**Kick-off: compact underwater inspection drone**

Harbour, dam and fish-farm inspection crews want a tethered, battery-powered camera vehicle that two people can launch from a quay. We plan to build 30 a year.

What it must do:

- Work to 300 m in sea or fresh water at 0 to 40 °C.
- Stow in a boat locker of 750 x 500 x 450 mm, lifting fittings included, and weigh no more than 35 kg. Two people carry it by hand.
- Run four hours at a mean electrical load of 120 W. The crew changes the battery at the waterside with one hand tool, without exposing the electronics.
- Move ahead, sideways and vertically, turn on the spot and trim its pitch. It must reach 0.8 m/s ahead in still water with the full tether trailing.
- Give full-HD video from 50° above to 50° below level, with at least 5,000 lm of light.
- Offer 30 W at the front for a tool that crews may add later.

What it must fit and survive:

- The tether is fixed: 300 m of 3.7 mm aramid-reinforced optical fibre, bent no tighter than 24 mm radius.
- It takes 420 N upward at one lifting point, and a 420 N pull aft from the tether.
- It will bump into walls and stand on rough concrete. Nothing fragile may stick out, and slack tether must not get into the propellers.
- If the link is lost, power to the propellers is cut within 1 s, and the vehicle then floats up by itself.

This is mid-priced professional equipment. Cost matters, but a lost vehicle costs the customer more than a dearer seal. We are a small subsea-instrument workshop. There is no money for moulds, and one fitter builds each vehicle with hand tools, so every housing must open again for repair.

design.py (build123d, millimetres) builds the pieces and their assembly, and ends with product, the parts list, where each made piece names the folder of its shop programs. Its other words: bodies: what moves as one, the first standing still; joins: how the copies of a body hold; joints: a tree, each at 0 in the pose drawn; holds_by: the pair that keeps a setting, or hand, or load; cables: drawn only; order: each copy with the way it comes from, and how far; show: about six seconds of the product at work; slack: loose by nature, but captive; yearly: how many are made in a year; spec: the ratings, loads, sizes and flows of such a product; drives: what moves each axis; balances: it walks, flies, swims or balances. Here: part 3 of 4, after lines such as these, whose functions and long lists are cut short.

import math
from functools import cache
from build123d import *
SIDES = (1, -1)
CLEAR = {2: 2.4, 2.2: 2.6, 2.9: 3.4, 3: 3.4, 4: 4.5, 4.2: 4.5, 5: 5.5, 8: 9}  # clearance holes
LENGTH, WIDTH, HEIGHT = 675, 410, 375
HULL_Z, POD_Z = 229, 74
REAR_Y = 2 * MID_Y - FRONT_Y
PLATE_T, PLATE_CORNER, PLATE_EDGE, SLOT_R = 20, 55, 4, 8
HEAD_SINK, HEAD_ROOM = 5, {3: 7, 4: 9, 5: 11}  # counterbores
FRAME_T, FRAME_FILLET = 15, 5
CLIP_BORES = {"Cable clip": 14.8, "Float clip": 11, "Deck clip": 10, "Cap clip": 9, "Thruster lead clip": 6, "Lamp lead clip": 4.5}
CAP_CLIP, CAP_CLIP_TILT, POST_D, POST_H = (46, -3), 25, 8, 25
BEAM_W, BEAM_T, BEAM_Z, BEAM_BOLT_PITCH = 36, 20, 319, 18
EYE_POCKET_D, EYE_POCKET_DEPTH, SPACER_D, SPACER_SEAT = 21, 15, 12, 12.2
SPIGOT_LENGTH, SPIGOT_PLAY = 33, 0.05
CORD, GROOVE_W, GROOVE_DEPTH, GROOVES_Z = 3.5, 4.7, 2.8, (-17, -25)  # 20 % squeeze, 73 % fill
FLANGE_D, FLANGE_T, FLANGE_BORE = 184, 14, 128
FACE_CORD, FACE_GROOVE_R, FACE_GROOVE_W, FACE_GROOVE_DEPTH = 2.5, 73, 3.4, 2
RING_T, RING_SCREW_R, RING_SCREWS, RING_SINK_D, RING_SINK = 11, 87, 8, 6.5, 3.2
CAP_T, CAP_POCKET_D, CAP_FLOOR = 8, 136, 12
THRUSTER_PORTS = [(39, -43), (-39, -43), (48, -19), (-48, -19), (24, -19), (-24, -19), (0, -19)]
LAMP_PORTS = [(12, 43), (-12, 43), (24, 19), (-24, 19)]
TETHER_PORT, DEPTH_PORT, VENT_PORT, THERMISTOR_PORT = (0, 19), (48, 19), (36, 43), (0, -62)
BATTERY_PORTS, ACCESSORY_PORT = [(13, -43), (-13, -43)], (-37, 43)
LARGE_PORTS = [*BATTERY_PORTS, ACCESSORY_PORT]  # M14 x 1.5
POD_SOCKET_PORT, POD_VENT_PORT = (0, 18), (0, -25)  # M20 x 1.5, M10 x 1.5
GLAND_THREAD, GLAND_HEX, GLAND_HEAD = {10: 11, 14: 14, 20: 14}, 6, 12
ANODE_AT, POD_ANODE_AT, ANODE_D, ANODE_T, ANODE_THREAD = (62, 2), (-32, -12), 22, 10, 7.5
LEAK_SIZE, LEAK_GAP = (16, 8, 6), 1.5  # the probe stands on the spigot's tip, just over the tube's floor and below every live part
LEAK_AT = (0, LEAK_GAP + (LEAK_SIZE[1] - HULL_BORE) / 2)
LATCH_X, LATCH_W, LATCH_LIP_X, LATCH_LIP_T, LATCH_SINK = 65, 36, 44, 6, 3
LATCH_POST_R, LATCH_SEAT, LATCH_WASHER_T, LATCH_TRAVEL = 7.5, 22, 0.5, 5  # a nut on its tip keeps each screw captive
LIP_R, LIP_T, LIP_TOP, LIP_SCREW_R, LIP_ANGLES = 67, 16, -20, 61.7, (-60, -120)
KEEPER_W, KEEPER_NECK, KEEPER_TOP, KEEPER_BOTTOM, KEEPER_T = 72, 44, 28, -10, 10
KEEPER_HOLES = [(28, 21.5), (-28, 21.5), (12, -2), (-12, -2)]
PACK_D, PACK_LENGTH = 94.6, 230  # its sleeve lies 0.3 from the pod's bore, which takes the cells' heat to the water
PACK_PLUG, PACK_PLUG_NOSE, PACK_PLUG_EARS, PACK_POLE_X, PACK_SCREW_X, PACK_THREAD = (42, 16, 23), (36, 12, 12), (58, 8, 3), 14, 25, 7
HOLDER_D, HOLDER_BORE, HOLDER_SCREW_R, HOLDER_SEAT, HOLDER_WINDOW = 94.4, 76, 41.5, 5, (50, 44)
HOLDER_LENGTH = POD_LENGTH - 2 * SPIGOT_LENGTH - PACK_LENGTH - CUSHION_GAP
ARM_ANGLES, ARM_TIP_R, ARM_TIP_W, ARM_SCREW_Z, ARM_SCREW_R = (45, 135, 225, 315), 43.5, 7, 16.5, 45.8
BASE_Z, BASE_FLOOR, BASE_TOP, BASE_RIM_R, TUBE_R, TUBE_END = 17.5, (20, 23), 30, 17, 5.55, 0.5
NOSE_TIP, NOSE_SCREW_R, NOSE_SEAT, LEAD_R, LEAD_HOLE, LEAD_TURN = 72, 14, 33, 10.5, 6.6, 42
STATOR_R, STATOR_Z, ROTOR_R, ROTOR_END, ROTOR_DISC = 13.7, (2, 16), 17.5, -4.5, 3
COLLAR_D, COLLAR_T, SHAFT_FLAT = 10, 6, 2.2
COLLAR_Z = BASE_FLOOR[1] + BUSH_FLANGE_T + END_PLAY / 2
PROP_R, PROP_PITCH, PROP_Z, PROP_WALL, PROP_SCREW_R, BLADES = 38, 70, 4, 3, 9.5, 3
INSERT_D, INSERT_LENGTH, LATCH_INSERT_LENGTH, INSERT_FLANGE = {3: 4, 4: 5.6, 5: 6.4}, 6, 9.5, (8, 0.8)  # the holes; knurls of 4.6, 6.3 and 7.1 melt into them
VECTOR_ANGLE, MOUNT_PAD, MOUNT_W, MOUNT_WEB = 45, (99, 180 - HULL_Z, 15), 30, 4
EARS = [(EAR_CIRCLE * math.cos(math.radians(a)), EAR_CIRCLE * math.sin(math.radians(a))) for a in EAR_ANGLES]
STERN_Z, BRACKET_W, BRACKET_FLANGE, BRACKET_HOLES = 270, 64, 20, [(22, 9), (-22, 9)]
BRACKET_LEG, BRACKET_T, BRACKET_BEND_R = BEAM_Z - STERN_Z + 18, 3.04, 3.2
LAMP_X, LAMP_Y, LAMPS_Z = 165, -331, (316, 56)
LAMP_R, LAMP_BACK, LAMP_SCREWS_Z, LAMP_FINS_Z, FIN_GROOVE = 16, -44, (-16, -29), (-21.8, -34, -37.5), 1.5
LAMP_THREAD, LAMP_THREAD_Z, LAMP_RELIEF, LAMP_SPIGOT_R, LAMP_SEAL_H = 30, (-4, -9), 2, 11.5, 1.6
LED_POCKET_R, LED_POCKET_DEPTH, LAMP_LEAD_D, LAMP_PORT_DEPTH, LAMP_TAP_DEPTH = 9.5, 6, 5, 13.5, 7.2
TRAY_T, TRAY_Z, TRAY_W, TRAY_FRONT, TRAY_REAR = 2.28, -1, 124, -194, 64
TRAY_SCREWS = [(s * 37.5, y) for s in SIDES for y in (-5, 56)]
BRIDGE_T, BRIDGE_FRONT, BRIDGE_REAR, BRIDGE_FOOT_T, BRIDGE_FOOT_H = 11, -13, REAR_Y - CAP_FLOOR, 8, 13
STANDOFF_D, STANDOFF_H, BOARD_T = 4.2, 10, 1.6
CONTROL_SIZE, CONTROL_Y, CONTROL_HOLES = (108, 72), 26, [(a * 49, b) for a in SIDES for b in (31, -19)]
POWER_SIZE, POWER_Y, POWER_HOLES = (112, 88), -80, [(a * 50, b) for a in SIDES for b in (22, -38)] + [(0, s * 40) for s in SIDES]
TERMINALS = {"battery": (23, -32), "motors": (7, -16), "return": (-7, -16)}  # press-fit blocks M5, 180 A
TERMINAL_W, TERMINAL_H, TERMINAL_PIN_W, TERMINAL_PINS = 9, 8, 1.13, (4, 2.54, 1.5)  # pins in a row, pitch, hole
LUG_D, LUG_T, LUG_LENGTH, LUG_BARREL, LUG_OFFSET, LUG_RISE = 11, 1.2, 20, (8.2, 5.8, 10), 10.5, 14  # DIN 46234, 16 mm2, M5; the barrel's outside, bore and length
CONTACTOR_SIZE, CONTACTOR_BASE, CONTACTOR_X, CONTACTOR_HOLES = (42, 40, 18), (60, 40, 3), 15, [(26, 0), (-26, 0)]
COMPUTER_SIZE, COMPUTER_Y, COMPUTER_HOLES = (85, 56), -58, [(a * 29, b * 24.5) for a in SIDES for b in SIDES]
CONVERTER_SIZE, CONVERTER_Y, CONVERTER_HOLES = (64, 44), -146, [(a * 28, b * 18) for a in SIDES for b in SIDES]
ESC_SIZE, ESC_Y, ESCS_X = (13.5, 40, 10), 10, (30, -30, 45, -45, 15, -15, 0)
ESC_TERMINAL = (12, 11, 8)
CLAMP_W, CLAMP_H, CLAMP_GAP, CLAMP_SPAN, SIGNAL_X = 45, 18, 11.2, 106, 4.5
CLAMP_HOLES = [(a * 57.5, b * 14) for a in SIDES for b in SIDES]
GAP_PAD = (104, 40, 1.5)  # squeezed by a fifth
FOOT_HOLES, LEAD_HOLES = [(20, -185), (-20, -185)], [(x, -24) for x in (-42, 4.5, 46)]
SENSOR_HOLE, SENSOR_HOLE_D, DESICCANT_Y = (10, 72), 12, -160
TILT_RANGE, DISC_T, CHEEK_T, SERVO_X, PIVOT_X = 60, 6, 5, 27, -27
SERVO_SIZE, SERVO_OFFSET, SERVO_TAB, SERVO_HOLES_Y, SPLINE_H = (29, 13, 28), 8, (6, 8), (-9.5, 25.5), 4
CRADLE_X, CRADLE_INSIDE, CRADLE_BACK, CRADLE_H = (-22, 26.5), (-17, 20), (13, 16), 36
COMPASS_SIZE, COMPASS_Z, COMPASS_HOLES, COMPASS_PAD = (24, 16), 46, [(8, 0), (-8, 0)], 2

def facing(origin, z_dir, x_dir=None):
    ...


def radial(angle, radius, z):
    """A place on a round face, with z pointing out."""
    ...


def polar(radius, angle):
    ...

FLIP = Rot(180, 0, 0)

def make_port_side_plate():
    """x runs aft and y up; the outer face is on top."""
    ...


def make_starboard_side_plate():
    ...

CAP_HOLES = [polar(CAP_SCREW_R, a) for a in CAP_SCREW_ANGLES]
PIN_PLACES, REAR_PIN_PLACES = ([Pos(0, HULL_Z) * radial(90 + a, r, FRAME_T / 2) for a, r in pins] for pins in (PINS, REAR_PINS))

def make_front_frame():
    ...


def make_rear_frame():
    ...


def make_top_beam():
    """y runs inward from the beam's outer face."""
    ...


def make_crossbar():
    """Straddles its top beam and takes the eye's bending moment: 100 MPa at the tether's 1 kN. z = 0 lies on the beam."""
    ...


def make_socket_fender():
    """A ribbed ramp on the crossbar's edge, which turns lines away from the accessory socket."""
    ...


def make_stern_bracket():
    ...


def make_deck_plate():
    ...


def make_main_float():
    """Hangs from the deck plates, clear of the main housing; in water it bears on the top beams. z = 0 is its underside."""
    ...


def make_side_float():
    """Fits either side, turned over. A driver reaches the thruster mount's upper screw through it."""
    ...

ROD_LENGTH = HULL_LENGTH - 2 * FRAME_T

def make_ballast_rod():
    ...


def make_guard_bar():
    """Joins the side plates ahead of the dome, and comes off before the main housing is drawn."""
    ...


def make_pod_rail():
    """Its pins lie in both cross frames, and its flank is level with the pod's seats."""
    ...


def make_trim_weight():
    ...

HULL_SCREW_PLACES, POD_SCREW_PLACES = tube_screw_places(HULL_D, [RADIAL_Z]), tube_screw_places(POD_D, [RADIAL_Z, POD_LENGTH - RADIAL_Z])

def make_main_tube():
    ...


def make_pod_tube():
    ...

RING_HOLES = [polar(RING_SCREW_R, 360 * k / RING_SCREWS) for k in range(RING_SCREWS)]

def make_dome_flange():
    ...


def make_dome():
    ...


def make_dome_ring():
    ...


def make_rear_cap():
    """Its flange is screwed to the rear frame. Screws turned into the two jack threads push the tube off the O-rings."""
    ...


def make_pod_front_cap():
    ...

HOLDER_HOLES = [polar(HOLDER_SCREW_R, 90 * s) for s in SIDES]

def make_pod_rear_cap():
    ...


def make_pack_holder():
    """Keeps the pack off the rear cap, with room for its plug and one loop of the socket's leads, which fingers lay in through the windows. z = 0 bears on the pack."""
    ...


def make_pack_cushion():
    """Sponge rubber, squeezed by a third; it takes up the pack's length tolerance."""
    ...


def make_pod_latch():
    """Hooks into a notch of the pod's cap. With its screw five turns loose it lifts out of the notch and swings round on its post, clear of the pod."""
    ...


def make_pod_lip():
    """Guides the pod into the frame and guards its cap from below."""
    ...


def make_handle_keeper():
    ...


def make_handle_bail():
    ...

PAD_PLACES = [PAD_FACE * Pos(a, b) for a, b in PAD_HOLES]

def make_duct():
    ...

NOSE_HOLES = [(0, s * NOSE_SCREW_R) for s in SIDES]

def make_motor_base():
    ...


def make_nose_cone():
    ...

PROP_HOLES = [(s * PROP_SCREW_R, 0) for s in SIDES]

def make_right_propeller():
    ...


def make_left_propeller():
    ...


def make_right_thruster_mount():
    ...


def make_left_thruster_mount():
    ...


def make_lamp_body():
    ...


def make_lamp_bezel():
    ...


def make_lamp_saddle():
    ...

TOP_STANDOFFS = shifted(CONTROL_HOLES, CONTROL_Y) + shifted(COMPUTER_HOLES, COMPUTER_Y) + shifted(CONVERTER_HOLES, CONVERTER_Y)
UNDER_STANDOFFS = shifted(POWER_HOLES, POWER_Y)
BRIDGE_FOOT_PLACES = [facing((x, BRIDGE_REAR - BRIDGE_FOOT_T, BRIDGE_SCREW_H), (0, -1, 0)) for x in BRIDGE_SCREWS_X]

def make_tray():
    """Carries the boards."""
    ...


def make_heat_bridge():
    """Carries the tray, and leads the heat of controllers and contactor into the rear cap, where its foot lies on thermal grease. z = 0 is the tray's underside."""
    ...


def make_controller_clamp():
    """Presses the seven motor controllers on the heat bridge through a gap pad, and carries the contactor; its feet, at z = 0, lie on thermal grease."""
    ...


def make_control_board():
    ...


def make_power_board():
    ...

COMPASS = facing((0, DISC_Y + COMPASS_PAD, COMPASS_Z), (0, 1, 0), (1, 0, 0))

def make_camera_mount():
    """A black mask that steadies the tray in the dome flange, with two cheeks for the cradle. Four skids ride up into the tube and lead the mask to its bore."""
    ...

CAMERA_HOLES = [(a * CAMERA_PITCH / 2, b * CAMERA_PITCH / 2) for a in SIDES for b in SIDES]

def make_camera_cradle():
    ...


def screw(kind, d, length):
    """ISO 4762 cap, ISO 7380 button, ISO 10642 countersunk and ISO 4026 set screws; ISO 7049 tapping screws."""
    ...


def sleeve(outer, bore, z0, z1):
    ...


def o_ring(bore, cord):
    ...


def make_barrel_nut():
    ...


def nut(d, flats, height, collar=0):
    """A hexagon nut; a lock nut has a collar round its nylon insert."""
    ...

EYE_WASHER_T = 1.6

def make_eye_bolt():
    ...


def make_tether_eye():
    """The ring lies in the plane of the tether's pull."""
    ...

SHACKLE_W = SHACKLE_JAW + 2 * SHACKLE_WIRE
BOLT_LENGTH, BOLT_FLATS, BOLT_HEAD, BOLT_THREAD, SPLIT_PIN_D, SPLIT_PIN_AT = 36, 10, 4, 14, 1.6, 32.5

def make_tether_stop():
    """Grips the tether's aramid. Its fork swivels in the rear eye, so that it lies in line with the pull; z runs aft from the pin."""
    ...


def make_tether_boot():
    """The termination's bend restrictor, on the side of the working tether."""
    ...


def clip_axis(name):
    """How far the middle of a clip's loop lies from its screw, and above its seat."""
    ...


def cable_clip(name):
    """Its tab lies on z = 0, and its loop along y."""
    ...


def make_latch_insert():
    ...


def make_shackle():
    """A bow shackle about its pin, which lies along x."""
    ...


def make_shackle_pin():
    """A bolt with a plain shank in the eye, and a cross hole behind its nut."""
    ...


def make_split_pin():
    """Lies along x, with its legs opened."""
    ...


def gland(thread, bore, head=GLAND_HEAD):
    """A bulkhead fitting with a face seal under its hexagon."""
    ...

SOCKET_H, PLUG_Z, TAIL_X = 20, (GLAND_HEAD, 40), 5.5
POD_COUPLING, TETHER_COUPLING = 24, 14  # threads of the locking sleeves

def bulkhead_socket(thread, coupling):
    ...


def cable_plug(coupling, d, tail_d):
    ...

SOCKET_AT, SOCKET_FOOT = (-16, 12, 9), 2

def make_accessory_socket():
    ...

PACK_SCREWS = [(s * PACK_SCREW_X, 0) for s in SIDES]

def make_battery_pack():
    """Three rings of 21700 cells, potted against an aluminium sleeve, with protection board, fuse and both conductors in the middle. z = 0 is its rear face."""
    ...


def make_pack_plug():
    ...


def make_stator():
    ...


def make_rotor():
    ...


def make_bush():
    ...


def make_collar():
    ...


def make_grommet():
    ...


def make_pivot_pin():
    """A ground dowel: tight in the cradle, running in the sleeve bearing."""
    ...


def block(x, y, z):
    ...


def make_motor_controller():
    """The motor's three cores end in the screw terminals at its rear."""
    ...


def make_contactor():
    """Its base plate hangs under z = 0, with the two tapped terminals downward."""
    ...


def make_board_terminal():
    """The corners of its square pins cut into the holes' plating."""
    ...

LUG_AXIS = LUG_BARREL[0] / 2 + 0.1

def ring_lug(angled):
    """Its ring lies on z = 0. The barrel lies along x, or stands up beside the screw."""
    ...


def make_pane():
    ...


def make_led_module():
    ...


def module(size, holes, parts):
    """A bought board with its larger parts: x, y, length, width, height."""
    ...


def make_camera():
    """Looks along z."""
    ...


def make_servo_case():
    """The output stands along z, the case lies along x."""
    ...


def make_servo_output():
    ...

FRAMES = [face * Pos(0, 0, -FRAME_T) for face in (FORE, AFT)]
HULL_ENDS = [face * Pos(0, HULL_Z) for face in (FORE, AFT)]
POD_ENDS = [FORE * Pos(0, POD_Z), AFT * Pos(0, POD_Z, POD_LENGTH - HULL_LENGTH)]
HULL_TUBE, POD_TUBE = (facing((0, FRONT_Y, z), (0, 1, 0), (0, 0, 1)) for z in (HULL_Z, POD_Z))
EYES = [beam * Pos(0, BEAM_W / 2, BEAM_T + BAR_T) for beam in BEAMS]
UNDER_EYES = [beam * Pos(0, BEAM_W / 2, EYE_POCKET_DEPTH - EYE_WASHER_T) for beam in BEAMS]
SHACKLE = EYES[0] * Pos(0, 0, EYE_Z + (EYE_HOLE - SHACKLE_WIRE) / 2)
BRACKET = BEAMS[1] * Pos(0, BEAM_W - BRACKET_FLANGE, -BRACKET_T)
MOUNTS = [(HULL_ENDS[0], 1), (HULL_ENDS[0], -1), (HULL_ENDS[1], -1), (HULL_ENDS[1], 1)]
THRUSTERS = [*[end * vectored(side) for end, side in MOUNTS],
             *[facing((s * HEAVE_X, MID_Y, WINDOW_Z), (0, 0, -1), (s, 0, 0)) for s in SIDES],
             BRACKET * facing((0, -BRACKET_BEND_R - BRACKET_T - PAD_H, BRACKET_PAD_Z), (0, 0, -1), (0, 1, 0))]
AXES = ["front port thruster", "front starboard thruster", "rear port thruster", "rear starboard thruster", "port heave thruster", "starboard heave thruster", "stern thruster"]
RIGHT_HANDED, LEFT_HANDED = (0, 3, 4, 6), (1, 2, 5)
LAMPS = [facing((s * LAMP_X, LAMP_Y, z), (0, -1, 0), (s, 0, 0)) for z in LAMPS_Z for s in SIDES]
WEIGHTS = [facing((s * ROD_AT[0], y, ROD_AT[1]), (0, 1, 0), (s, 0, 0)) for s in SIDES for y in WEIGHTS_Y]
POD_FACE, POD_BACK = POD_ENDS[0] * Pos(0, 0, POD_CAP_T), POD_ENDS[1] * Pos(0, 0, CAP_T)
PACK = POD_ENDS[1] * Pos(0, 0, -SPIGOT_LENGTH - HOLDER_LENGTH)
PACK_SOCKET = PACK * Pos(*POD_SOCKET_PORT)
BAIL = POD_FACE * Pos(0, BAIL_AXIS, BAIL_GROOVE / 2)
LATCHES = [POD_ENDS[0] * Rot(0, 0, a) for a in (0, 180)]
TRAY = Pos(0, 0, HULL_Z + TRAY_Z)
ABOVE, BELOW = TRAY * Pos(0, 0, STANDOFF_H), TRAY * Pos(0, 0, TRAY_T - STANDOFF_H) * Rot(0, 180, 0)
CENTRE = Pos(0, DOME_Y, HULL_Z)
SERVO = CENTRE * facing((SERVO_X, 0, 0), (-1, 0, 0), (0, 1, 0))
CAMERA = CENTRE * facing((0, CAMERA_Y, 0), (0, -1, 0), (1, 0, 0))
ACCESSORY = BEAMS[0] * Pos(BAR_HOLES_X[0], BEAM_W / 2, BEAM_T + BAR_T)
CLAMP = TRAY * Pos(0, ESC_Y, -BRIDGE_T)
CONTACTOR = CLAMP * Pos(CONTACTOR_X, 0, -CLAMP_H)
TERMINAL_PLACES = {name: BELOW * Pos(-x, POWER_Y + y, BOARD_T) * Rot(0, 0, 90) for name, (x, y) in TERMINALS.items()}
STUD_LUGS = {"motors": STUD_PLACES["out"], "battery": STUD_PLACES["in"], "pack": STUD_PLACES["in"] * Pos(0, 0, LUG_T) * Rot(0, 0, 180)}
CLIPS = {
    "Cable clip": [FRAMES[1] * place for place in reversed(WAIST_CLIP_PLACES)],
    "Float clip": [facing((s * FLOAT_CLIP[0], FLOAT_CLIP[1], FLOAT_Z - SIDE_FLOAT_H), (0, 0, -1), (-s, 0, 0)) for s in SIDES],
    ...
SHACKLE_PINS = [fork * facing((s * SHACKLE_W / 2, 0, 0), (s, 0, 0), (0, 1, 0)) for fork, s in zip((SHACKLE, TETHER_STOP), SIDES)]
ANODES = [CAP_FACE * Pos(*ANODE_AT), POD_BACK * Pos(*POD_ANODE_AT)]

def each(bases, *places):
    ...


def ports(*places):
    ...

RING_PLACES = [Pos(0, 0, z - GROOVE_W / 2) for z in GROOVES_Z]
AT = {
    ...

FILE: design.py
    "Tether socket": ports(TETHER_PORT),
    "Tether plug": ports(TETHER_PORT),
    "Bracket screw": [BRACKET * Pos(x, BRACKET_FLANGE - y) * FLIP for x, y in BRACKET_HOLES],
    "Eye bolt": EYES[:1],
    "Eye thin nut": EYES[:1],
    "Tether eye": EYES[1:],
    "Eye spacer": each(UNDER_EYES, Pos(0, 0, EYE_WASHER_T)),
    "Eye washer": UNDER_EYES,
    "Eye nut": [UNDER_EYES[0] * FLIP],
    "Eye screw": [UNDER_EYES[1] * FLIP],
    "Shackle": [SHACKLE],
    "Shackle pin": SHACKLE_PINS,
    "Shackle nut": each(SHACKLE_PINS, Pos(0, 0, -SHACKLE_W) * FLIP),
    "Split pin": each(SHACKLE_PINS, Pos(0, 0, -SPLIT_PIN_AT)),
    "Accessory socket": [ACCESSORY],
    "Main tube": [HULL_TUBE],
    "Dome flange": HULL_ENDS[:1],
    "Dome": [HULL_ENDS[0] * Pos(0, 0, FLANGE_T)],
    "Dome ring": [HULL_ENDS[0] * Pos(0, 0, FLANGE_T)],
    "Dome O-ring": [HULL_ENDS[0] * Pos(0, 0, FLANGE_T - FACE_GROOVE_DEPTH / 2)],
    "Dome screw": [HULL_ENDS[0] * Pos(x, y, FLANGE_T + RING_T - RING_SINK) for x, y in RING_HOLES],
    "Rear cap": HULL_ENDS[1:],
    "Main O-ring": each(HULL_ENDS, *RING_PLACES),
    "Tube screw": each([HULL_TUBE], *HULL_SCREW_PLACES) + each([POD_TUBE], *POD_SCREW_PLACES),
    "Pin screw": each(FRAMES[:1], *PIN_PLACES),
    "Rear pin screw": each(FRAMES[1:], *REAR_PIN_PLACES[:2]),
    "Top pin screw": each(FRAMES[1:], *REAR_PIN_PLACES[2:]),
    "Flange screw": [HULL_ENDS[1] * Pos(x, y, -FRAME_T) * FLIP for x, y in CAP_HOLES],
    "Anode": ANODES,
    "Anode screw": each(ANODES, Pos(0, 0, ANODE_T)),
    "Thruster penetrator": ports(*THRUSTER_PORTS),
    "Small penetrator": ports(*LAMP_PORTS) + each(LAMPS, Pos(0, 0, LAMP_BACK) * FLIP) + ports(THERMISTOR_PORT),
    "Large penetrator": ports(*LARGE_PORTS),
    "Depth sensor": ports(DEPTH_PORT),
    "Vent plug": [*ports(VENT_PORT), POD_BACK * Pos(*POD_VENT_PORT)],
    "Leak sensor": [HULL_ENDS[1] * Pos(*LEAK_AT, -SPIGOT_LENGTH) * FLIP],
    "Pod tube": [POD_TUBE],
    "Pod front cap": POD_ENDS[:1],
    "Pod rear cap": POD_ENDS[1:],
    "Pod O-ring": each(POD_ENDS, *RING_PLACES),
    "Pack holder": [PACK],
    "Pack cushion": [PACK * Pos(0, 0, -PACK_LENGTH) * FLIP],
    "Holder screw": [PACK * Pos(x, y, HOLDER_LENGTH - HOLDER_SEAT) * FLIP for x, y in HOLDER_HOLES],
    "Battery pack": [PACK],
    "Pack plug": [PACK_SOCKET],
    "Plug screw": [PACK_SOCKET * Pos(x, y, PACK_PLUG_EARS[2]) for x, y in PACK_SCREWS],
    "Pod socket": [POD_BACK * Pos(*POD_SOCKET_PORT)],
    "Pod plug": [POD_BACK * Pos(*POD_SOCKET_PORT)],
    "Pod latch": LATCHES,
    "Latch insert": each(LATCHES, Pos(LATCH_X, 0, -FRAME_T) * FLIP),
    "Latch washer": each(LATCHES, Pos(LATCH_X, 0, LATCH_SEAT)),
    "Latch screw": each(LATCHES, Pos(LATCH_X, 0, LATCH_SEAT + LATCH_WASHER_T)),
    "Latch stop nut": each(LATCHES, Pos(LATCH_X, 0, -FRAME_T - INSERT_FLANGE[1] - LATCH_TRAVEL) * FLIP),
    "Pod lip": POD_ENDS[:1],
    "Lip screw": [POD_ENDS[0] * Pos(*polar(LIP_SCREW_R, a), -FRAME_T) * FLIP for a in LIP_ANGLES],
    "Handle keeper": [POD_FACE],
    "Handle bail": [BAIL],
    "Keeper screw": [POD_FACE * Pos(x, y, KEEPER_T) for x, y in KEEPER_HOLES],
    "Duct": THRUSTERS,
    "Motor base": THRUSTERS,
    "Nose cone": THRUSTERS,
    "Thruster stator": THRUSTERS,
    "Thruster rotor": THRUSTERS,
    "Right propeller": [THRUSTERS[k] for k in RIGHT_HANDED],
    "Left propeller": [THRUSTERS[k] for k in LEFT_HANDED],
    "Sleeve bearing": [*each(THRUSTERS, Pos(0, 0, BASE_FLOOR[1]), Pos(0, 0, TUBE_END) * FLIP), CENTRE * facing((PIVOT_X - CHEEK_T, 0, 0), (-1, 0, 0))],
    "Shaft collar": each(THRUSTERS, Pos(0, 0, COLLAR_Z)),
    "Collar set screw": each(THRUSTERS, radial(180, SHAFT_FLAT + 3, COLLAR_Z + COLLAR_T / 2)),
    "Propeller screw": each(THRUSTERS, *[Pos(x, y, ROTOR_END - PROP_WALL) * FLIP for x, y in PROP_HOLES]),
    "Arm screw": each(THRUSTERS, *[radial(a, ARM_SCREW_R, ARM_SCREW_Z) for a in ARM_ANGLES]),
    "Nose screw": each(THRUSTERS, *[Pos(x, y, NOSE_SEAT) for x, y in NOSE_HOLES]),
    "Pad insert": each(THRUSTERS, *PAD_PLACES),
    "Pad screw": each(THRUSTERS[:4], *[p * Pos(0, 0, MOUNT_WEB) for p in PAD_PLACES]) + each(THRUSTERS[6:], *[p * Pos(0, 0, BRACKET_T) for p in PAD_PLACES]),
    "Heave screw": each(THRUSTERS[4:6], *[p * Pos(0, 0, PLATE_T - HEAD_SINK) for p in PAD_PLACES]),
    "Right thruster mount": HULL_ENDS,
    "Left thruster mount": HULL_ENDS,
    "Mount insert": [end * Pos(side * x, y) * FLIP for end, side in MOUNTS for x, y in EARS],
    "Mount screw": [end * Pos(side * x, y, -FRAME_T) * FLIP for end, side in MOUNTS for x, y in EARS],
    "Lamp body": LAMPS,
    "Lamp bezel": LAMPS,
    "Lamp saddle": LAMPS,
    "Lamp window": LAMPS,
    "Lamp O-ring": each(LAMPS, Pos(0, 0, -LAMP_SEAL_H / 2)),
    "LED module": each(LAMPS, Pos(0, 0, -LED_POCKET_DEPTH)),
    "Lamp screw": each(LAMPS, *[radial(0, WIDTH / 2 - HEAD_SINK - LAMP_X, z) for z in LAMP_SCREWS_Z]),
    "Tray": [TRAY],
    "Tray screw": [TRAY * Pos(x, y, TRAY_T) for x, y in TRAY_SCREWS],
    "Heat bridge": [TRAY],
    "Bridge screw": each([TRAY], *BRIDGE_FOOT_PLACES),
    "Standoff": [TRAY * Pos(x, y) for x, y in TOP_STANDOFFS] + [TRAY * Pos(x, y, TRAY_T) * FLIP for x, y in UNDER_STANDOFFS],
    "Board screw": [ABOVE * Pos(x, y, BOARD_T) for x, y in TOP_STANDOFFS] + [BELOW * Pos(x, y, BOARD_T) for x, y in UNDER_STANDOFFS],
    "Control board": [ABOVE * Pos(0, CONTROL_Y)],
    "Power board": [BELOW * Pos(0, POWER_Y)],
    "Computer": [ABOVE * Pos(0, COMPUTER_Y)],
    "Fibre converter": [ABOVE * Pos(0, CONVERTER_Y)],
    "Motor controller": [CLAMP * Pos(x, 0) * FLIP for x in ESCS_X],
    "Controller clamp": [CLAMP],
    "Gap pad": [CLAMP * Pos(0, 0, -CLAMP_GAP)],
    "Clamp screw": [CLAMP * Pos(x, y, -CLAMP_H) * FLIP for x, y in CLAMP_HOLES],
    "Grommet": [TRAY * Pos(x, y) for x, y in LEAD_HOLES],
    "Contactor": [CONTACTOR],
    "Contactor screw": [CONTACTOR * Pos(x, y, -CONTACTOR_BASE[2]) * FLIP for x, y in CONTACTOR_HOLES],
    "Board terminal": list(TERMINAL_PLACES.values()),
    "Angled lug": each(TERMINAL_PLACES.values(), Pos(0, 0, TERMINAL_H)),
    "Straight lug": list(STUD_LUGS.values()),
    "Terminal screw": each(TERMINAL_PLACES.values(), Pos(0, 0, TERMINAL_H + LUG_T)) + each((STUD_LUGS["motors"], STUD_LUGS["pack"]), Pos(0, 0, LUG_T)),
    "Compass": [CENTRE * COMPASS],
    "Compass screw": [CENTRE * COMPASS * Pos(x, y, BOARD_T) for x, y in COMPASS_HOLES],
    "Tray tapping screw": [TRAY * Pos(x, y) * FLIP for x, y in FOOT_HOLES],
    "Desiccant": [TRAY * Pos(0, DESICCANT_Y) * FLIP],
    "Camera mount": [CENTRE],

    "Camera cradle": [CENTRE],
    "Camera": [CAMERA],
    "Servo case": [SERVO],
    "Servo output": [SERVO],
    "Servo screw": [SERVO * Pos(y, 0, -SERVO_TAB[0]) for y in SERVO_HOLES_Y],
    "Spline screw": [SERVO * Pos(0, 0, SERVO_X - CRADLE_INSIDE[1])],
    "Camera screw": [CAMERA * Pos(x, y) for x, y in CAMERA_HOLES],
    "Pivot pin": [CENTRE * facing((CRADLE_INSIDE[0], 0, 0), (-1, 0, 0))],
}


def placed(name, piece):
    return [place * piece for place in AT[name]]


COMPUTER_PARTS = [(-2, 0, 22, 22, 8), (18, 0, 10, 14, 1.5), (34, 10, 17, 14, 14), (34, -10, 17, 16, 13), (-2, 24, 44, 5, 8), (-34, 0, 8, 20, 5)]
CONVERTER_PARTS = [(0, 0, 14, 42, 10), (17, 10, 15, 22, 13), (-16, -4, 12, 12, 2)]
SCREWS = {
    "Frame screw": ("button", 5, 35), "Rod screw": ("button", 5, 25), "Latch screw": ("button", 5, 50), "Crossbar screw": ("button", 5, 20), "Deck screw": ("button", 4, 16),
    "Bracket screw": ("button", 4, 16), "Keeper screw": ("button", 4, 16), "Mount screw": ("button", 4, 20), "Pin screw": ("button", 4, 30), "Lamp screw": ("button", 4, 25),
    "Tray screw": ("button", 4, 10), "Tube screw": ("countersunk", 4, 10), "Dome screw": ("cap", 3, 16), "Heave screw": ("button", 3, 20), "Lip screw": ("button", 3, 25),
    "Pad screw": ("button", 3, 10), "Holder screw": ("button", 3, 10), "Propeller screw": ("button", 3, 6), "Board screw": ("button", 3, 6), "Spline screw": ("cap", 2, 6),
    "Weight set screw": ("set", 6, 16), "Collar set screw": ("set", 3, 3), "Arm screw": ("tapping", 2.2, 9.5), "Nose screw": ("tapping", 2.2, 9.5),
    "Servo screw": ("tapping", 2.2, 6.5), "Camera screw": ("tapping", 2.2, 6.5), "Tray tapping screw": ("tapping", 2.9, 9.5), "Foam screw": ("tapping", 4.2, 19), "Clip screw": ("button", 4, 10),
    "Rear pin screw": ("button", 4, 35), "Top pin screw": ("button", 4, 20), "Flange screw": ("button", 4, 25), "Anode screw": ("button", 4, 16), "Eye screw": ("button", 8, 20),
    "Compass screw": ("tapping", 2.2, 6.5), "Contactor screw": ("button", 3, 8), "Bridge screw": ("button", 4, 16),
    "Clamp screw": ("button", 3, 25), "Terminal screw": ("button", 5, 8), "Plug screw": ("button", 3, 8), "Post screw": ("button", 4, 35), "Fender screw": ("button", 3, 10),
}
# Locked with a patch, renewed at a service. Threads in plastics grip by themselves, thread lock would craze the dome, and the latch screws have wave washers.
LOCKED = [f"{name} screw" for name in ("Frame", "Rod", "Keeper", "Mount", "Pin", "Rear pin", "Top pin", "Flange", "Eye", "Lamp", "Tube", "Tray", "Heave", "Pad", "Holder", "Propeller",
                                       "Board", "Contactor", "Spline", "Weight set", "Collar set", "Crossbar", "Bridge", "Clamp", "Terminal", "Plug", "Post", "Fender")]

if __name__ == "__main__":
    assembly = Compound(children=[
        *placed("Port side plate", make_port_side_plate()),  # Port side plate
        *placed("Starboard side plate", make_starboard_side_plate()),  # Starboard side plate
        *placed("Front frame", make_front_frame()),  # Front frame
        *placed("Rear frame", make_rear_frame()),  # Rear frame
        *placed("Top beam", make_top_beam()),  # Top beam
        *placed("Crossbar", make_crossbar()),  # Crossbar
        *placed("Socket fender", make_socket_fender()),  # Socket fender
        *placed("Deck plate", make_deck_plate()),  # Deck plate
        *placed("Main float", make_main_float()),  # Main float
        *placed("Side float", make_side_float()),  # Side float
        *placed("Stern bracket", make_stern_bracket()),  # Stern bracket
        *placed("Ballast rod", make_ballast_rod()),  # Ballast rod
        *placed("Pod rail", make_pod_rail()),  # Pod rail
        *placed("Trim weight", make_trim_weight()),  # Trim weight
        *placed("Main tube", make_main_tube()),  # Main tube
        *placed("Dome flange", make_dome_flange()),  # Dome flange
        *placed("Dome", make_dome()),  # Dome
        *placed("Dome ring", make_dome_ring()),  # Dome ring
        *placed("Rear cap", make_rear_cap()),  # Rear cap
        *placed("Pod tube", make_pod_tube()),  # Pod tube
        *placed("Pod front cap", make_pod_front_cap()),  # Pod front cap
        *placed("Pod rear cap", make_pod_rear_cap()),  # Pod rear cap
        *placed("Pack holder", make_pack_holder()),  # Pack holder
        *placed("Pack cushion", make_pack_cushion()),  # Pack cushion
        *placed("Pod latch", make_pod_latch()),  # Pod latch
        *placed("Pod lip", make_pod_lip()),  # Pod lip
        *placed("Handle keeper", make_handle_keeper()),  # Handle keeper
        *placed("Handle bail", make_handle_bail()),  # Handle bail
        *placed("Duct", make_duct()),  # Duct
        *placed("Guard bar", make_guard_bar()),  # Guard bar
        *placed("Motor base", make_motor_base()),  # Motor base
        *placed("Nose cone", make_nose_cone()),  # Nose cone
        *placed("Right propeller", make_right_propeller()),  # Right propeller
        *placed("Left propeller", make_left_propeller()),  # Left propeller
        *placed("Right thruster mount", make_right_thruster_mount()),  # Right thruster mount
        *placed("Left thruster mount", make_left_thruster_mount()),  # Left thruster mount
        *placed("Lamp body", make_lamp_body()),  # Lamp body
        *placed("Lamp bezel", make_lamp_bezel()),  # Lamp bezel
        *placed("Lamp saddle", make_lamp_saddle()),  # Lamp saddle
        *placed("Tray", make_tray()),  # Tray
        *placed("Heat bridge", make_heat_bridge()),  # Heat bridge
        *placed("Control board", make_control_board()),  # Control board
        *placed("Power board", make_power_board()),  # Power board
        *placed("Controller clamp", make_controller_clamp()),  # Controller clamp
        *placed("Camera mount", make_camera_mount()),  # Camera mount
        *placed("Camera cradle", make_camera_cradle()),  # Camera cradle
        *placed("Thruster stator", make_stator()),  # Thruster stator
        *placed("Thruster rotor", make_rotor()),  # Thruster rotor
        *placed("Sleeve bearing", make_bush()),  # Sleeve bearing
        *placed("Shaft collar", make_collar()),  # Shaft collar
        *placed("Pad insert", sleeve(INSERT_D[3], 3, -INSERT_LENGTH, 0)),  # Pad insert
        *placed("Mount insert", sleeve(INSERT_D[4], 4, -INSERT_LENGTH, 0)),  # Mount insert
        *placed("Latch insert", make_latch_insert()),  # Latch insert
        *placed("Latch washer", sleeve(10, 5.3, 0, LATCH_WASHER_T)),  # Latch washer
        *placed("Latch stop nut", nut(5, 8, 4.7, 1.5)),  # Latch stop nut
        *placed("Cable clip", cable_clip("Cable clip")),  # Cable clip
        *placed("Float clip", cable_clip("Float clip")),  # Float clip
        *placed("Deck clip", cable_clip("Deck clip")),  # Deck clip
        *placed("Cap clip", cable_clip("Cap clip")),  # Cap clip
        *placed("Thruster lead clip", cable_clip("Thruster lead clip")),  # Thruster lead clip
        *placed("Lamp lead clip", cable_clip("Lamp lead clip")),  # Lamp lead clip
        *placed("Clip post", sleeve(POST_D, 4.3, 0, POST_H)),  # Clip post
        *placed("Tether stop", make_tether_stop()),  # Tether stop
        *placed("Tether boot", make_tether_boot()),  # Tether boot
        *placed("Tether eye", make_tether_eye()),  # Tether eye
        *placed("Tether socket", bulkhead_socket(10, TETHER_COUPLING)),  # Tether socket
        *placed("Tether plug", cable_plug(TETHER_COUPLING, 18, 7)),  # Tether plug
        *placed("Barrel nut", make_barrel_nut()),  # Barrel nut
        *placed("Eye bolt", make_eye_bolt()),  # Eye bolt
        *placed("Eye thin nut", nut(8, 13, 4)),  # Eye thin nut
        *placed("Eye spacer", sleeve(SPACER_D, 8.4, 0, BEAM_T - EYE_POCKET_DEPTH)),  # Eye spacer
        *placed("Eye washer", sleeve(16, 8.4, 0, EYE_WASHER_T)),  # Eye washer
        *placed("Eye nut", nut(8, 13, 6.8, 2.4)),  # Eye nut
        *placed("Shackle", make_shackle()),  # Shackle
        *placed("Shackle pin", make_shackle_pin()),  # Shackle pin
        *placed("Shackle nut", nut(6, BOLT_FLATS, 5.2, 1.8)),  # Shackle nut
        *placed("Split pin", make_split_pin()),  # Split pin
        *placed("Accessory socket", make_accessory_socket()),  # Accessory socket
        *placed("Dome O-ring", o_ring(147, FACE_CORD)),  # Dome O-ring
        *placed("Main O-ring", o_ring(147, CORD)),  # Main O-ring
        *placed("Pod O-ring", o_ring(93, CORD)),  # Pod O-ring
        *placed("Lamp O-ring", o_ring(23, 2)),  # Lamp O-ring
        *placed("Thruster penetrator", gland(10, 6.2)),  # Thruster penetrator
        *placed("Small penetrator", gland(10, 4.7)),  # Small penetrator
        *placed("Large penetrator", gland(14, 10.2)),  # Large penetrator
        *placed("Depth sensor", gland(10, 0, 9)),  # Depth sensor
        *placed("Vent plug", gland(10, 0, 15)),  # Vent plug
        *placed("Leak sensor", block(*LEAK_SIZE)),  # Leak sensor
        *placed("Anode", sleeve(ANODE_D, CLEAR[4], 0, ANODE_T)),  # Anode
        *placed("Battery pack", make_battery_pack()),  # Battery pack
        *placed("Pack plug", make_pack_plug()),  # Pack plug
        *placed("Pod socket", bulkhead_socket(20, POD_COUPLING)),  # Pod socket
        *placed("Pod plug", cable_plug(POD_COUPLING, 32, 24)),  # Pod plug
        *placed("Lamp window", make_pane()),  # Lamp window
        *placed("LED module", make_led_module()),  # LED module
        *placed("Standoff", sleeve(STANDOFF_D, 3, 0, STANDOFF_H)),  # Standoff
        *placed("Computer", module(COMPUTER_SIZE, COMPUTER_HOLES, COMPUTER_PARTS)),  # Computer
        *placed("Fibre converter", module(CONVERTER_SIZE, CONVERTER_HOLES, CONVERTER_PARTS)),  # Fibre converter
        *placed("Motor controller", make_motor_controller()),  # Motor controller
        *placed("Contactor", make_contactor()),  # Contactor
        *placed("Gap pad", block(*GAP_PAD)),  # Gap pad
        *placed("Board terminal", make_board_terminal()),  # Board terminal
        *placed("Straight lug", ring_lug(False)),  # Straight lug
        *placed("Angled lug", ring_lug(True)),  # Angled lug
        *placed("Compass", module(COMPASS_SIZE, COMPASS_HOLES, [(0, 0, 7, 5, 3)])),  # Compass
        *placed("Desiccant", block(44, 40, 9)),  # Desiccant
        *placed("Camera", make_camera()),  # Camera
        *placed("Servo case", make_servo_case()),  # Servo case
        *placed("Servo output", make_servo_output()),  # Servo output
        *placed("Grommet", make_grommet()),  # Grommet
        *placed("Pivot pin", make_pivot_pin()),  # Pivot pin
        *placed("Frame screw", screw(*SCREWS["Frame screw"])),  # Frame screw
        *placed("Rod screw", screw(*SCREWS["Rod screw"])),  # Rod screw
        *placed("Latch screw", screw(*SCREWS["Latch screw"])),  # Latch screw
        *placed("Crossbar screw", screw(*SCREWS["Crossbar screw"])),  # Crossbar screw
        *placed("Deck screw", screw(*SCREWS["Deck screw"])),  # Deck screw
        *placed("Bracket screw", screw(*SCREWS["Bracket screw"])),  # Bracket screw
        *placed("Keeper screw", screw(*SCREWS["Keeper screw"])),  # Keeper screw
        *placed("Mount screw", screw(*SCREWS["Mount screw"])),  # Mount screw
        *placed("Pin screw", screw(*SCREWS["Pin screw"])),  # Pin screw
        *placed("Lamp screw", screw(*SCREWS["Lamp screw"])),  # Lamp screw
        *placed("Tray screw", screw(*SCREWS["Tray screw"])),  # Tray screw
        *placed("Tube screw", screw(*SCREWS["Tube screw"])),  # Tube screw
        *placed("Dome screw", screw(*SCREWS["Dome screw"])),  # Dome screw
        *placed("Heave screw", screw(*SCREWS["Heave screw"])),  # Heave screw
        *placed("Lip screw", screw(*SCREWS["Lip screw"])),  # Lip screw
        *placed("Pad screw", screw(*SCREWS["Pad screw"])),  # Pad screw
        *placed("Holder screw", screw(*SCREWS["Holder screw"])),  # Holder screw
        *placed("Propeller screw", screw(*SCREWS["Propeller screw"])),  # Propeller screw
        *placed("Board screw", screw(*SCREWS["Board screw"])),  # Board screw
        *placed("Spline screw", screw(*SCREWS["Spline screw"])),  # Spline screw
        *placed("Weight set screw", screw(*SCREWS["Weight set screw"])),  # Weight set screw
        *placed("Collar set screw", screw(*SCREWS["Collar set screw"])),  # Collar set screw
        *placed("Arm screw", screw(*SCREWS["Arm screw"])),  # Arm screw
        *placed("Nose screw", screw(*SCREWS["Nose screw"])),  # Nose screw
        *placed("Servo screw", screw(*SCREWS["Servo screw"])),  # Servo screw
        *placed("Camera screw", screw(*SCREWS["Camera screw"])),  # Camera screw
        *placed("Tray tapping screw", screw(*SCREWS["Tray tapping screw"])),  # Tray tapping screw
        *placed("Foam screw", screw(*SCREWS["Foam screw"])),  # Foam screw
        *placed("Clip screw", screw(*SCREWS["Clip screw"])),  # Clip screw
        *placed("Rear pin screw", screw(*SCREWS["Rear pin screw"])),  # Rear pin screw
        *placed("Top pin screw", screw(*SCREWS["Top pin screw"])),  # Top pin screw
        *placed("Flange screw", screw(*SCREWS["Flange screw"])),  # Flange screw
        *placed("Anode screw", screw(*SCREWS["Anode screw"])),  # Anode screw
        *placed("Eye screw", screw(*SCREWS["Eye screw"])),  # Eye screw
        *placed("Compass screw", screw(*SCREWS["Compass screw"])),  # Compass screw
        *placed("Contactor screw", screw(*SCREWS["Contactor screw"])),  # Contactor screw
        *placed("Bridge screw", screw(*SCREWS["Bridge screw"])),  # Bridge screw
        *placed("Clamp screw", screw(*SCREWS["Clamp screw"])),  # Clamp screw
        *placed("Terminal screw", screw(*SCREWS["Terminal screw"])),  # Terminal screw
        *placed("Plug screw", screw(*SCREWS["Plug screw"])),  # Plug screw
        *placed("Post screw", screw(*SCREWS["Post screw"])),  # Post screw
        *placed("Fender screw", screw(*SCREWS["Fender screw"])),  # Fender screw
    ])


# Order of assembly
def copies(name, numbers=None):
    """Names of copies, counted from 0."""
    return [f"{name}-{k + 1}" for k in (range(len(AT[name])) if numbers is None else numbers)]


def one(name, k=0):
    return copies(name, [k])[0]


def of(k, count):
    """The copies that belong to the k-th of several like units."""
    return range(k * count, (k + 1) * count)


def point(place, x=0.0, y=0.0, z=0.0):
    return [round(v, 3) for v in (place * Pos(x, y, z)).position]


def way(place, x=0, y=0, z=1):
    return [round(v, 5) for v in (place * Pos(x, y, z)).position - place.position]


def first(name, k=0):
    return [{"put": [one(name, k)]}]


def put(name, numbers=None, travel=15, local=(0, 0, 1)):
    """Each copy comes in along a way of its own, by default its axis; those that come the same way share a step."""
    steps = {}
    for k in range(len(AT[name])) if numbers is None else numbers:
        steps.setdefault(tuple(v + 0.0 for v in way(AT[name][k], *local)), []).append(one(name, k))
    return [{"put": names, "from": list(direction), "travel": travel} for direction, names in steps.items()]


def drive(name, numbers=None):
    return put(name, numbers, SCREWS[name][2] + 2)


def group(name, *steps):
    return [{"group": name, "steps": [step for some in steps for step in some]}]


def bring(name, direction, travel):
    return [{"put": ["@" + name], "from": list(direction), "travel": travel}]


BACK = (0, 0, -1)
SIDE_PLATES = ("Port side plate", "Starboard side plate")


def propeller_of(k):
    return ("Right propeller", RIGHT_HANDED.index(k)) if k in RIGHT_HANDED else ("Left propeller", LEFT_HANDED.index(k))


def mount_of(k):
    return ("Right thruster mount" if MOUNTS[k][1] > 0 else "Left thruster mount"), k // 2


def thruster_steps(k):
    prop, n = propeller_of(k)  # the stator is bonded first and the rotor follows; as one bought unit they share a step
    return group(AXES[k], first("Motor base", k), put("Sleeve bearing", of(k, 2), 12),
                 [{"put": [one("Thruster stator", k), one("Thruster rotor", k)], "from": way(THRUSTERS[k], *BACK), "travel": 36}],
                 put("Shaft collar", [k]), put("Collar set screw", [k], 4), put(prop, [n], 26, BACK), drive("Propeller screw", of(k, 2)), put("Nose cone", [k]),
                 drive("Nose screw", of(k, 2)), put("Duct", [k], 40, BACK), drive("Arm screw", of(k, 4)), put("Pad insert", of(k, 4), 8))


def vectored_steps(k):
    return [*thruster_steps(k), *group(f"{AXES[k]} on its mount", first(*mount_of(k)), put("Mount insert", of(k, 2), 8), bring(AXES[k], way(THRUSTERS[k], -1, 0, 0), 20), drive("Pad screw", of(k, 4)))]


def frame_steps(end, name, *more):
    pair = of(end, 2)
    return [*[step for k in pair for step in vectored_steps(k)],
            *group(name.lower(), first(name), put("Barrel nut", of(end, 4)), *[bring(f"{AXES[k]} on its mount", way(FRAMES[end]), 30) + drive("Mount screw", of(k, 2)) for k in pair], *more)]


def lamp_steps(k):
    return group(f"lamp {k + 1}", first("Lamp body", k), put("LED module", [k]), put("Small penetrator", [4 + k]), put("Lamp O-ring", [k]), put("Lamp window", [k]), put("Lamp bezel", [k], 20))


def side_steps(k):
    inward, lamps = (-SIDES[k], 0, 0), (k, k + 2)
    return [*thruster_steps(4 + k), *[step for n in lamps for step in lamp_steps(n)],
            *group(f"side {k + 1}", first(SIDE_PLATES[k]), bring(AXES[4 + k], inward, 20), drive("Heave screw", of(k, 4)), put("Thruster lead clip", of(k, 2), 5), drive("Clip screw", of(2 + k, 2)),
                   *[put("Lamp saddle", [n], 15, (-1, 0, 0)) + bring(f"lamp {n + 1}", inward, 20) + drive("Lamp screw", of(n, 2)) for n in lamps]),
            *bring(f"side {k + 1}", (SIDES[k], 0, 0), 120), *drive("Frame screw", of(k, 4))]


def beam_steps(k, *more):
    return group(f"beam {k + 1}", first("Top beam", k), put("Barrel nut", of(2 + k, 4), 18), put("Barrel nut", of(4 + k, 4), 26),
                 put("Eye spacer", [k]), put("Crossbar", [k], 25), put("Eye washer", [k], local=BACK), *more, drive("Crossbar screw", of(k, 4)))


FORWARD, AFTWARD, UPWARD = (0, -1, 0), (0, 1, 0), (0, 0, 1)
# Rear cap and tray are screwed to the frame, and every outside lead is connected on the open tray and drawn taut in its clips; tube and dome slide over it last.
# The pod socket's leads reach 130 out of the pack holder: their plug is screwed to the pack in the open, and they coil into one loop as the pack is set on its pegs.
# To open the housing: take off the guard bars, undo its five pin screws and turn the two long ones into the jack threads, which push the tube 27 forward; the O-rings are free after 18.
ORDER = [
    *frame_steps(0, "Front frame", put("Latch insert"), put("Pod lip"), drive("Lip screw"), put("Lamp lead clip", travel=5), drive("Clip screw", [0, 1])),
    *frame_steps(1, "Rear frame", put("Cable clip", travel=5), drive("Clip screw", [2, 3])),
    {"put": ["@front frame"]}, *put("Ballast rod"), *drive("Rod screw", [0, 1]), *put("Pod rail"),
    *[step for k in range(len(WEIGHTS)) for step in put("Trim weight", [k], ROD_LENGTH)], *drive("Weight set screw"),
    *bring("rear frame", AFTWARD, 30), *drive("Rod screw", [2, 3]),
    *group("camera head", first("Camera mount"), put("Compass"), drive("Compass screw"), [{"put": [one("Servo case"), one("Servo output")], "path": [[-24, 0, 0], [0, 0, 30]]}], drive("Servo screw"),
           [{"put": [one("Camera cradle")], "path": [[-4.2, 0, 0], [0, -35, 0]]}], drive("Spline screw"), put("Sleeve bearing", [14], 8), put("Pivot pin", travel=18), put("Camera", travel=20), drive("Camera screw")),
    *group("tray", first("Tray"), put("Standoff", travel=12, local=BACK), put("Grommet", travel=6), put("Desiccant")),
    *group("clamp", first("Controller clamp"), put("Gap pad"), put("Contactor", local=BACK), drive("Contactor screw")),
    *group("drives", first("Heat bridge"), put("Motor controller"), bring("clamp", BACK, 15), drive("Clamp screw")),
    *group("power board", first("Power board"), put("Board terminal", travel=6)),
    *group("electronics", first("Rear cap"), put("Main O-ring", [2, 3], 25, BACK), put("Tether socket"), put("Thruster penetrator"), put("Small penetrator", [*range(4), 8]), put("Large penetrator"), put("Depth sensor"),
           put("Anode", [0]), drive("Anode screw", [0]), put("Leak sensor", travel=25), bring("drives", FORWARD, 30), drive("Bridge screw"),
           bring("tray", UPWARD, 15), drive("Tray screw"), bring("power board", BACK, 15), put("Control board"), put("Computer"), put("Fibre converter"), drive("Board screw"),
           put("Angled lug", travel=5), *[put("Straight lug", [k], 5) for k in range(len(STUD_LUGS))], drive("Terminal screw"), bring("camera head", FORWARD, 40), drive("Tray tapping screw")),
    *bring("electronics", AFTWARD, 480), {"put": copies("Flange screw", [0, 1]), "path": [[0, -27, 0], [0, 0, 80]]}, *drive("Flange screw", [2, 3]),
    *put("Clip post"), *put("Cap clip", travel=5), *drive("Post screw"),
    *side_steps(0), *side_steps(1),
    *beam_steps(0, put("Eye thin nut"), put("Eye bolt", travel=28), put("Eye nut"), put("Accessory socket"), put("Socket fender", local=FORWARD), drive("Fender screw")),
    *thruster_steps(6), *group("stern unit", first("Stern bracket"), bring(AXES[6], AFTWARD, 20), drive("Pad screw", of(4, 4))),
    *beam_steps(1, put("Tether eye"), drive("Eye screw"), bring("stern unit", BACK, 30), drive("Bracket screw")),
    *group("top", first("Main float"), [{"put": copies("Side float"), "from": list(BACK), "travel": 10}], put("Float clip", travel=5), put("Thruster lead clip", [4, 5], 5), drive("Foam screw", range(8, 12)),
           bring("beam 1", UPWARD, 30), bring("beam 2", UPWARD, 150),
           [{"put": copies("Deck plate"), "from": list(UPWARD), "travel": 40}], drive("Deck screw"), put("Deck clip", travel=5), drive("Foam screw", range(8))),
    *bring("top", UPWARD, 260), *drive("Frame screw", range(8, 16)),
    *put("Shackle", travel=25), {"put": [one("Tether stop"), one("Tether boot")], "from": list(AFTWARD), "travel": 25}, *put("Shackle pin", travel=38), *put("Shackle nut"),
    *[{"put": [pin], "in_place": "opened"} for pin in copies("Split pin")], *put("Tether plug"),
    *group("dome port", first("Dome flange"), put("Main O-ring", [0, 1], 25, BACK), put("Dome O-ring"), put("Dome"), put("Dome ring", travel=80), drive("Dome screw")),
    *group("main housing", first("Main tube"), bring("dome port", FORWARD, 40), drive("Tube screw", range(4))),
    *bring("main housing", FORWARD, 440), *drive("Pin screw"), *drive("Rear pin screw"), *drive("Top pin screw"), *put("Vent plug", [0]),
    {"put": copies("Guard bar"), "from": list(FORWARD), "travel": 40}, *drive("Rod screw", range(4, 8)),
    *group("pod front", first("Pod front cap"), put("Pod O-ring", [0, 1], 25, BACK), put("Handle bail"), put("Handle keeper"), drive("Keeper screw")),
    *group("pack", first("Battery pack"), put("Pack plug"), drive("Plug screw"), put("Pack cushion")),
    *group("battery sled", first("Pod rear cap"), put("Pod O-ring", [2, 3], 25, BACK), put("Pod socket"), put("Anode", [1]), drive("Anode screw", [1]), put("Pack holder", local=BACK), drive("Holder screw"),
           bring("pack", FORWARD, 60)),
    *group("battery pod", first("Pod tube"), bring("battery sled", AFTWARD, 335), drive("Tube screw", range(8, 12)), bring("pod front", FORWARD, 40), drive("Tube screw", range(4, 8)), put("Vent plug", [1])),
    *bring("battery pod", FORWARD, 420), *put("Pod latch", travel=30), *put("Latch washer"), *drive("Latch screw"),
    *[{"put": [one("Latch stop nut", k)], "path": [[0, 15, 0], [s * WIDTH / 2, 0, 0]]} for k, s in enumerate(SIDES)], *put("Pod plug"),
]


# Cables
def lead(d, finish, *corners, bodies=None, bend=3.3):
    """A cable along straight runs, bent round each corner at so many diameters."""
    corners = [Vector(c) for c in corners]
    ways = [(b - a).normalized() for a, b in zip(corners, corners[1:])]
    through = [(corners[0], ways[0])]
    for corner, before, after in zip(corners[1:], ways, ways[1:]):
        half = math.radians(before.get_angle(after)) / 2
        radius, mid = bend * d, (before + after).normalized()
        crown = corner + (after - before).normalized() * radius * (1 / math.cos(half) - 1)
        through += [(corner - before * radius * math.tan(half), before), *([(crown, mid)] if half > 0.5 else []), (corner + after * radius * math.tan(half), after)]
    through.append((corners[-1], ways[-1]))
    through = [b for a, b in zip([None, *through], through) if a is None or (b[0] - a[0]).length > 1]
    names = [*(bodies or []), *["frame"] * len(through)]
    return {"d": d, "finish": finish, "through": [[name, [round(v, 2) for v in p], [round(v, 4) for v in w]] for name, (p, w) in zip(names, through)]}


TRAY_LEVEL = HULL_Z + TRAY_Z
ESC_LEVEL = TRAY_LEVEL - BRIDGE_T - 4
UPPER_FACE, UNDER_FACE = TRAY_LEVEL + STANDOFF_H + BOARD_T, TRAY_LEVEL + TRAY_T - STANDOFF_H - BOARD_T
# Sockets on the two boards (across, along)
LAMP_SOCKETS = [(12, 30), (-12, 30), (25, 30), (-25, 30)]
SIGNAL_SOCKETS = [(x + SIGNAL_X, -31) for x in ESCS_X]
SOCKETS = {"depth": (38, 30), "accessory": (-38, 30), "leak": (0, 30), "supply": (46, 14), "computer": (-46, 4), "servo": (46, -9), "compass": (24, -14), "contactor": (-33, -19), "thermistor": (37, -20)}
FEED_SOCKET, ESC_SOCKET_Y, ESC_SOCKET_SHARE = (42, -7), 27, 0.9


def on_control(socket, rise=0):
    return socket[0], CONTROL_Y + socket[1], UPPER_FACE + rise


def on_power(socket, drop=0):
    return socket[0], POWER_Y + socket[1], UNDER_FACE - drop


def at_port(port, y):
    return port[0], y, HULL_Z + port[1]


def clipped(name, k, along, rise=0.0):
    """A point on the line through a clip's loop."""
    reach, height = clip_axis(name)
    return point(CLIPS[name][k], reach, along, height + rise)


def bundled(name, side, d, angle, *ys):
    """Points in line with a lead that lies against a clip's liner, at an angle from outboard toward the top."""
    x, _, z = clipped(name, side, 0)
    out, up = polar((CLIP_BORES[name] - d) / 2, angle)
    return [(x + SIDES[side] * out, y, z + up) for y in ys]


def thruster_lead(k):
    """From the stator through nose cone, clips, penetrator and cap to its controller."""
    side, port, place = k % 2, THRUSTER_PORTS[k], THRUSTERS[k]
    x, y, z = turn = point(place, LEAD_R + 24, 0, LEAD_TURN + 24)
    if k < 2:
        s, level = SIDES[side], clipped("Thruster lead clip", 4 + side, 0)[2]
        run = [(x, y, level), clipped("Thruster lead clip", 4 + side, s * 20), *bundled("Float clip", side, 6, 222, -150, -118), *bundled("Cable clip", side, 6, 137, 70, 147), at_port(port, 147)]
    elif k < 4:
        x, y, z = clipped("Thruster lead clip", 2 * side + 1, 0)
        run = [(x, y + 27, z), (x, y - 34, z), *bundled("Cable clip", side, 6, 310, 74, 156), at_port(port, 148)]
    elif k < 6:
        x, y, z = clipped("Thruster lead clip", 2 * side, 0)
        run = [(x, y - 14, z), (x, y + 22, z), *bundled("Cable clip", side, 6, 224, 50, 154), at_port(port, 153)]
    else:
        run = [(0, 190, z), at_port(port, 160)]
    inside = [at_port(port, 86), (ESCS_X[k], 53, ESC_LEVEL - 0.5), (ESCS_X[k], ESC_Y + ESC_SIZE[1] / 2 + ESC_TERMINAL[1], ESC_LEVEL - 0.5)]
    return lead(6, "black rubber", point(place, LEAD_R, 0, STATOR_Z[1]), point(place, LEAD_R, 0, LEAD_TURN), turn, *run, *inside, bend=3.1)


def lamp_lead(k):
    """The upper lamps' leads drop along the side plates and run inboard behind the front frame's arms."""
    side, port, z = k % 2, LAMP_PORTS[k], LAMPS_Z[k // 2]
    s, rise = SIDES[side], 2.25 * SIDES[k // 2]
    apex = clipped("Cap clip", side, 0, -rise)[1]
    if k < 2:
        run = [(s * LAMP_X, -225, z), (s * LAMP_X, -227, 243), (s * 162, -195, 243), clipped("Lamp lead clip", side, s * 14), clipped("Lamp lead clip", side, s * -18), (s * 92, -199, 210), (s * 86, -199, 139),
               *bundled("Float clip", side, 4.5, 91, -160, -118), *bundled("Cable clip", side, 4.5, 70, 70, apex)]
    else:
        run = [(s * LAMP_X, -192, z), *bundled("Float clip", side, 4.5, -1, -146, -118), *bundled("Cable clip", side, 4.5, 18, 70, apex)]
    run += [clipped("Cap clip", side, s * 12, -rise), clipped("Cap clip", side, s * -12, -rise), at_port(port, apex)]
    socket = on_control(LAMP_SOCKETS[k])
    inside = [at_port(port, socket[1])] if k < 2 else [at_port(port, 88), (socket[0], 76, UPPER_FACE + 18), on_control(LAMP_SOCKETS[k], 18)]
    return lead(4.5, "black rubber", point(LAMPS[k], z=-LED_POCKET_DEPTH), *run, *inside, socket)


def controller_leads(k):
    """Plus and minus to a fused socket of the power board; the signal lead through the nearest grommet to the control board."""
    x, front = ESCS_X[k], ESC_Y - ESC_SIZE[1] / 2
    signal = on_control(SIGNAL_SOCKETS[k])
    hole_x, hole_y = min(LEAD_HOLES, key=lambda hole: abs(hole[0] - signal[0]))
    through = hole_x + max(-4, min((signal[0] - hole_x) / 2, 4)), hole_y + 3
    power = [(x + across, front, ESC_LEVEL, (ESC_SOCKET_SHARE * x, ESC_SOCKET_Y + along), drop, colour) for across, along, drop, colour in ((-4.5, -3.6, 41, "red plastic"), (-0.7, 3.6, 37, "black plastic"))]
    return [*[lead(3.6, colour, (a, y, z), (a, y - 12, z), (a, y - 12, UNDER_FACE - drop), on_power(pin, drop), on_power(pin)) for a, y, z, pin, drop, colour in power],
            lead(1.6, "white plastic", (signal[0], front, ESC_LEVEL + 2), (signal[0], front - 4, ESC_LEVEL + 2), (*through, ESC_LEVEL + 4), (*through, signal[2] + 14), on_control(SIGNAL_SOCKETS[k], 14), signal)]


def pod_lead(d, finish, start, end):
    """From the pack's plug to the pod's socket, with one loop that pays out when the pack is drawn off."""
    _, y, z = point(PACK_SOCKET, z=PACK_PLUG[2])
    loop = [(y - 1 + 2 * LOOP_R * aft, z - 2 * LOOP_R * down) for aft, down in ((1, 0), (1, 1), (0, 1), (0, 0))]
    return lead(d, finish, (start, y, z), *[(start + (end - start) * k / 3, *corner) for k, corner in enumerate(loop)], (end, point(POD_BACK, z=-GLAND_THREAD[20])[1], z), bend=LOOP_R / d)


def to_terminal(name, *corners):
    """A heavy lead along the housing's floor to the angled lug on a terminal of the power board."""
    x, y, z = point(TERMINAL_PLACES[name], LUG_OFFSET, 0, TERMINAL_H + LUG_RISE)
    return lead(CORE_D, "black plastic" if name == "return" else "red plastic", *corners, (x, y, corners[-1][2]), (x, y, z))


def battery_leads(side):
    """One pole, close beside the other: from the pack to the pod's socket, and from the plug through the rear cap; plus ends on the contactor, minus on the power board."""
    port = BATTERY_PORTS[side < 0]
    x, y, z = point(AT["Pod plug"][0], -side * TAIL_X, 0, PLUG_Z[1])
    inner = [at_port(port, REAR_Y + CAP_T - GLAND_THREAD[14]), at_port(port, 86)]
    mouth = point(STUD_LUGS["pack"], LUG_LENGTH, 0, LUG_AXIS)
    return [pod_lead(CORE_D, "red plastic" if side > 0 else "black plastic", side * PACK_POLE_X, x),
            lead(10, "black rubber", (x, y, z), (x, y + 35, z), at_port(port, y + 35), inner[0]),
            lead(CORE_D, "red plastic", *inner, (mouth[0], 46, mouth[2]), mouth) if side > 0 else to_terminal("return", *inner, (TERMINALS["return"][0], 46, mouth[2]))]


def risen(across, along, rise):
    """Up through the heat bridge to a height above the control board."""
    x, y = SENSOR_HOLE[0] + across, SENSOR_HOLE[1] + along
    return (x, y, ESC_LEVEL - 12), (x, y, UPPER_FACE + rise)


def thermistor_leads():
    """From the pack through both connectors and a penetrator of its own to the control board."""
    x, y, z = point(AT["Pod plug"][0], 0, 8.5, PLUG_Z[1])
    inner = at_port(THERMISTOR_PORT, REAR_Y + CAP_T - GLAND_THREAD[10])
    return [pod_lead(1.6, "grey plastic", 0.9, -0.9),
            lead(4.5, "black rubber", (x, y, z), (x, y + 16, z), at_port(THERMISTOR_PORT, y + 16), inner),
            lead(2, "grey plastic", inner, at_port(THERMISTOR_PORT, 80), (2, 75, HULL_Z - 42), *risen(2, 2, 18), (18.5, 60, UPPER_FACE + 18), (18.5, 46, UPPER_FACE + 18),
                 on_control(SOCKETS["thermistor"], 18), on_control(SOCKETS["thermistor"]))]


def feed_lead(drop=28):
    """From the power board through a grommet to the control board."""
    place = LEAD_HOLES[2][0] + 2.8, LEAD_HOLES[2][1] - 2.8
    return lead(4.6, "red plastic", on_power(FEED_SOCKET), on_power(FEED_SOCKET, drop), on_power((52, 22), drop), (*place, UNDER_FACE - drop), (*place, UPPER_FACE + drop), on_control(SOCKETS["supply"], drop), on_control(SOCKETS["supply"]))


def inboard(d, finish, port, thread, socket):
    x, y, z = on_control(socket)
    return lead(d, finish, at_port(port, REAR_Y + CAP_T - GLAND_THREAD[thread]), at_port(port, 88), (x, 72, max(HULL_Z + port[1], z + 16)), (x, y, max(HULL_Z + port[1], z + 16)), (x, y, z))


CORE_D, LOOP_R = 7.5, 24  # 16 mm2, fine strands in silicone
CONTACTOR_WAY = LEAD_HOLES[0][0] + 2, LEAD_HOLES[0][1] - 3
SOCKET_END = point(ACCESSORY, SOCKET_AT[0], SOCKET_AT[1] + 26, SOCKET_AT[2])
DECK_RUN = [clipped("Deck clip", 1, -70), clipped("Deck clip", 0, 12)]
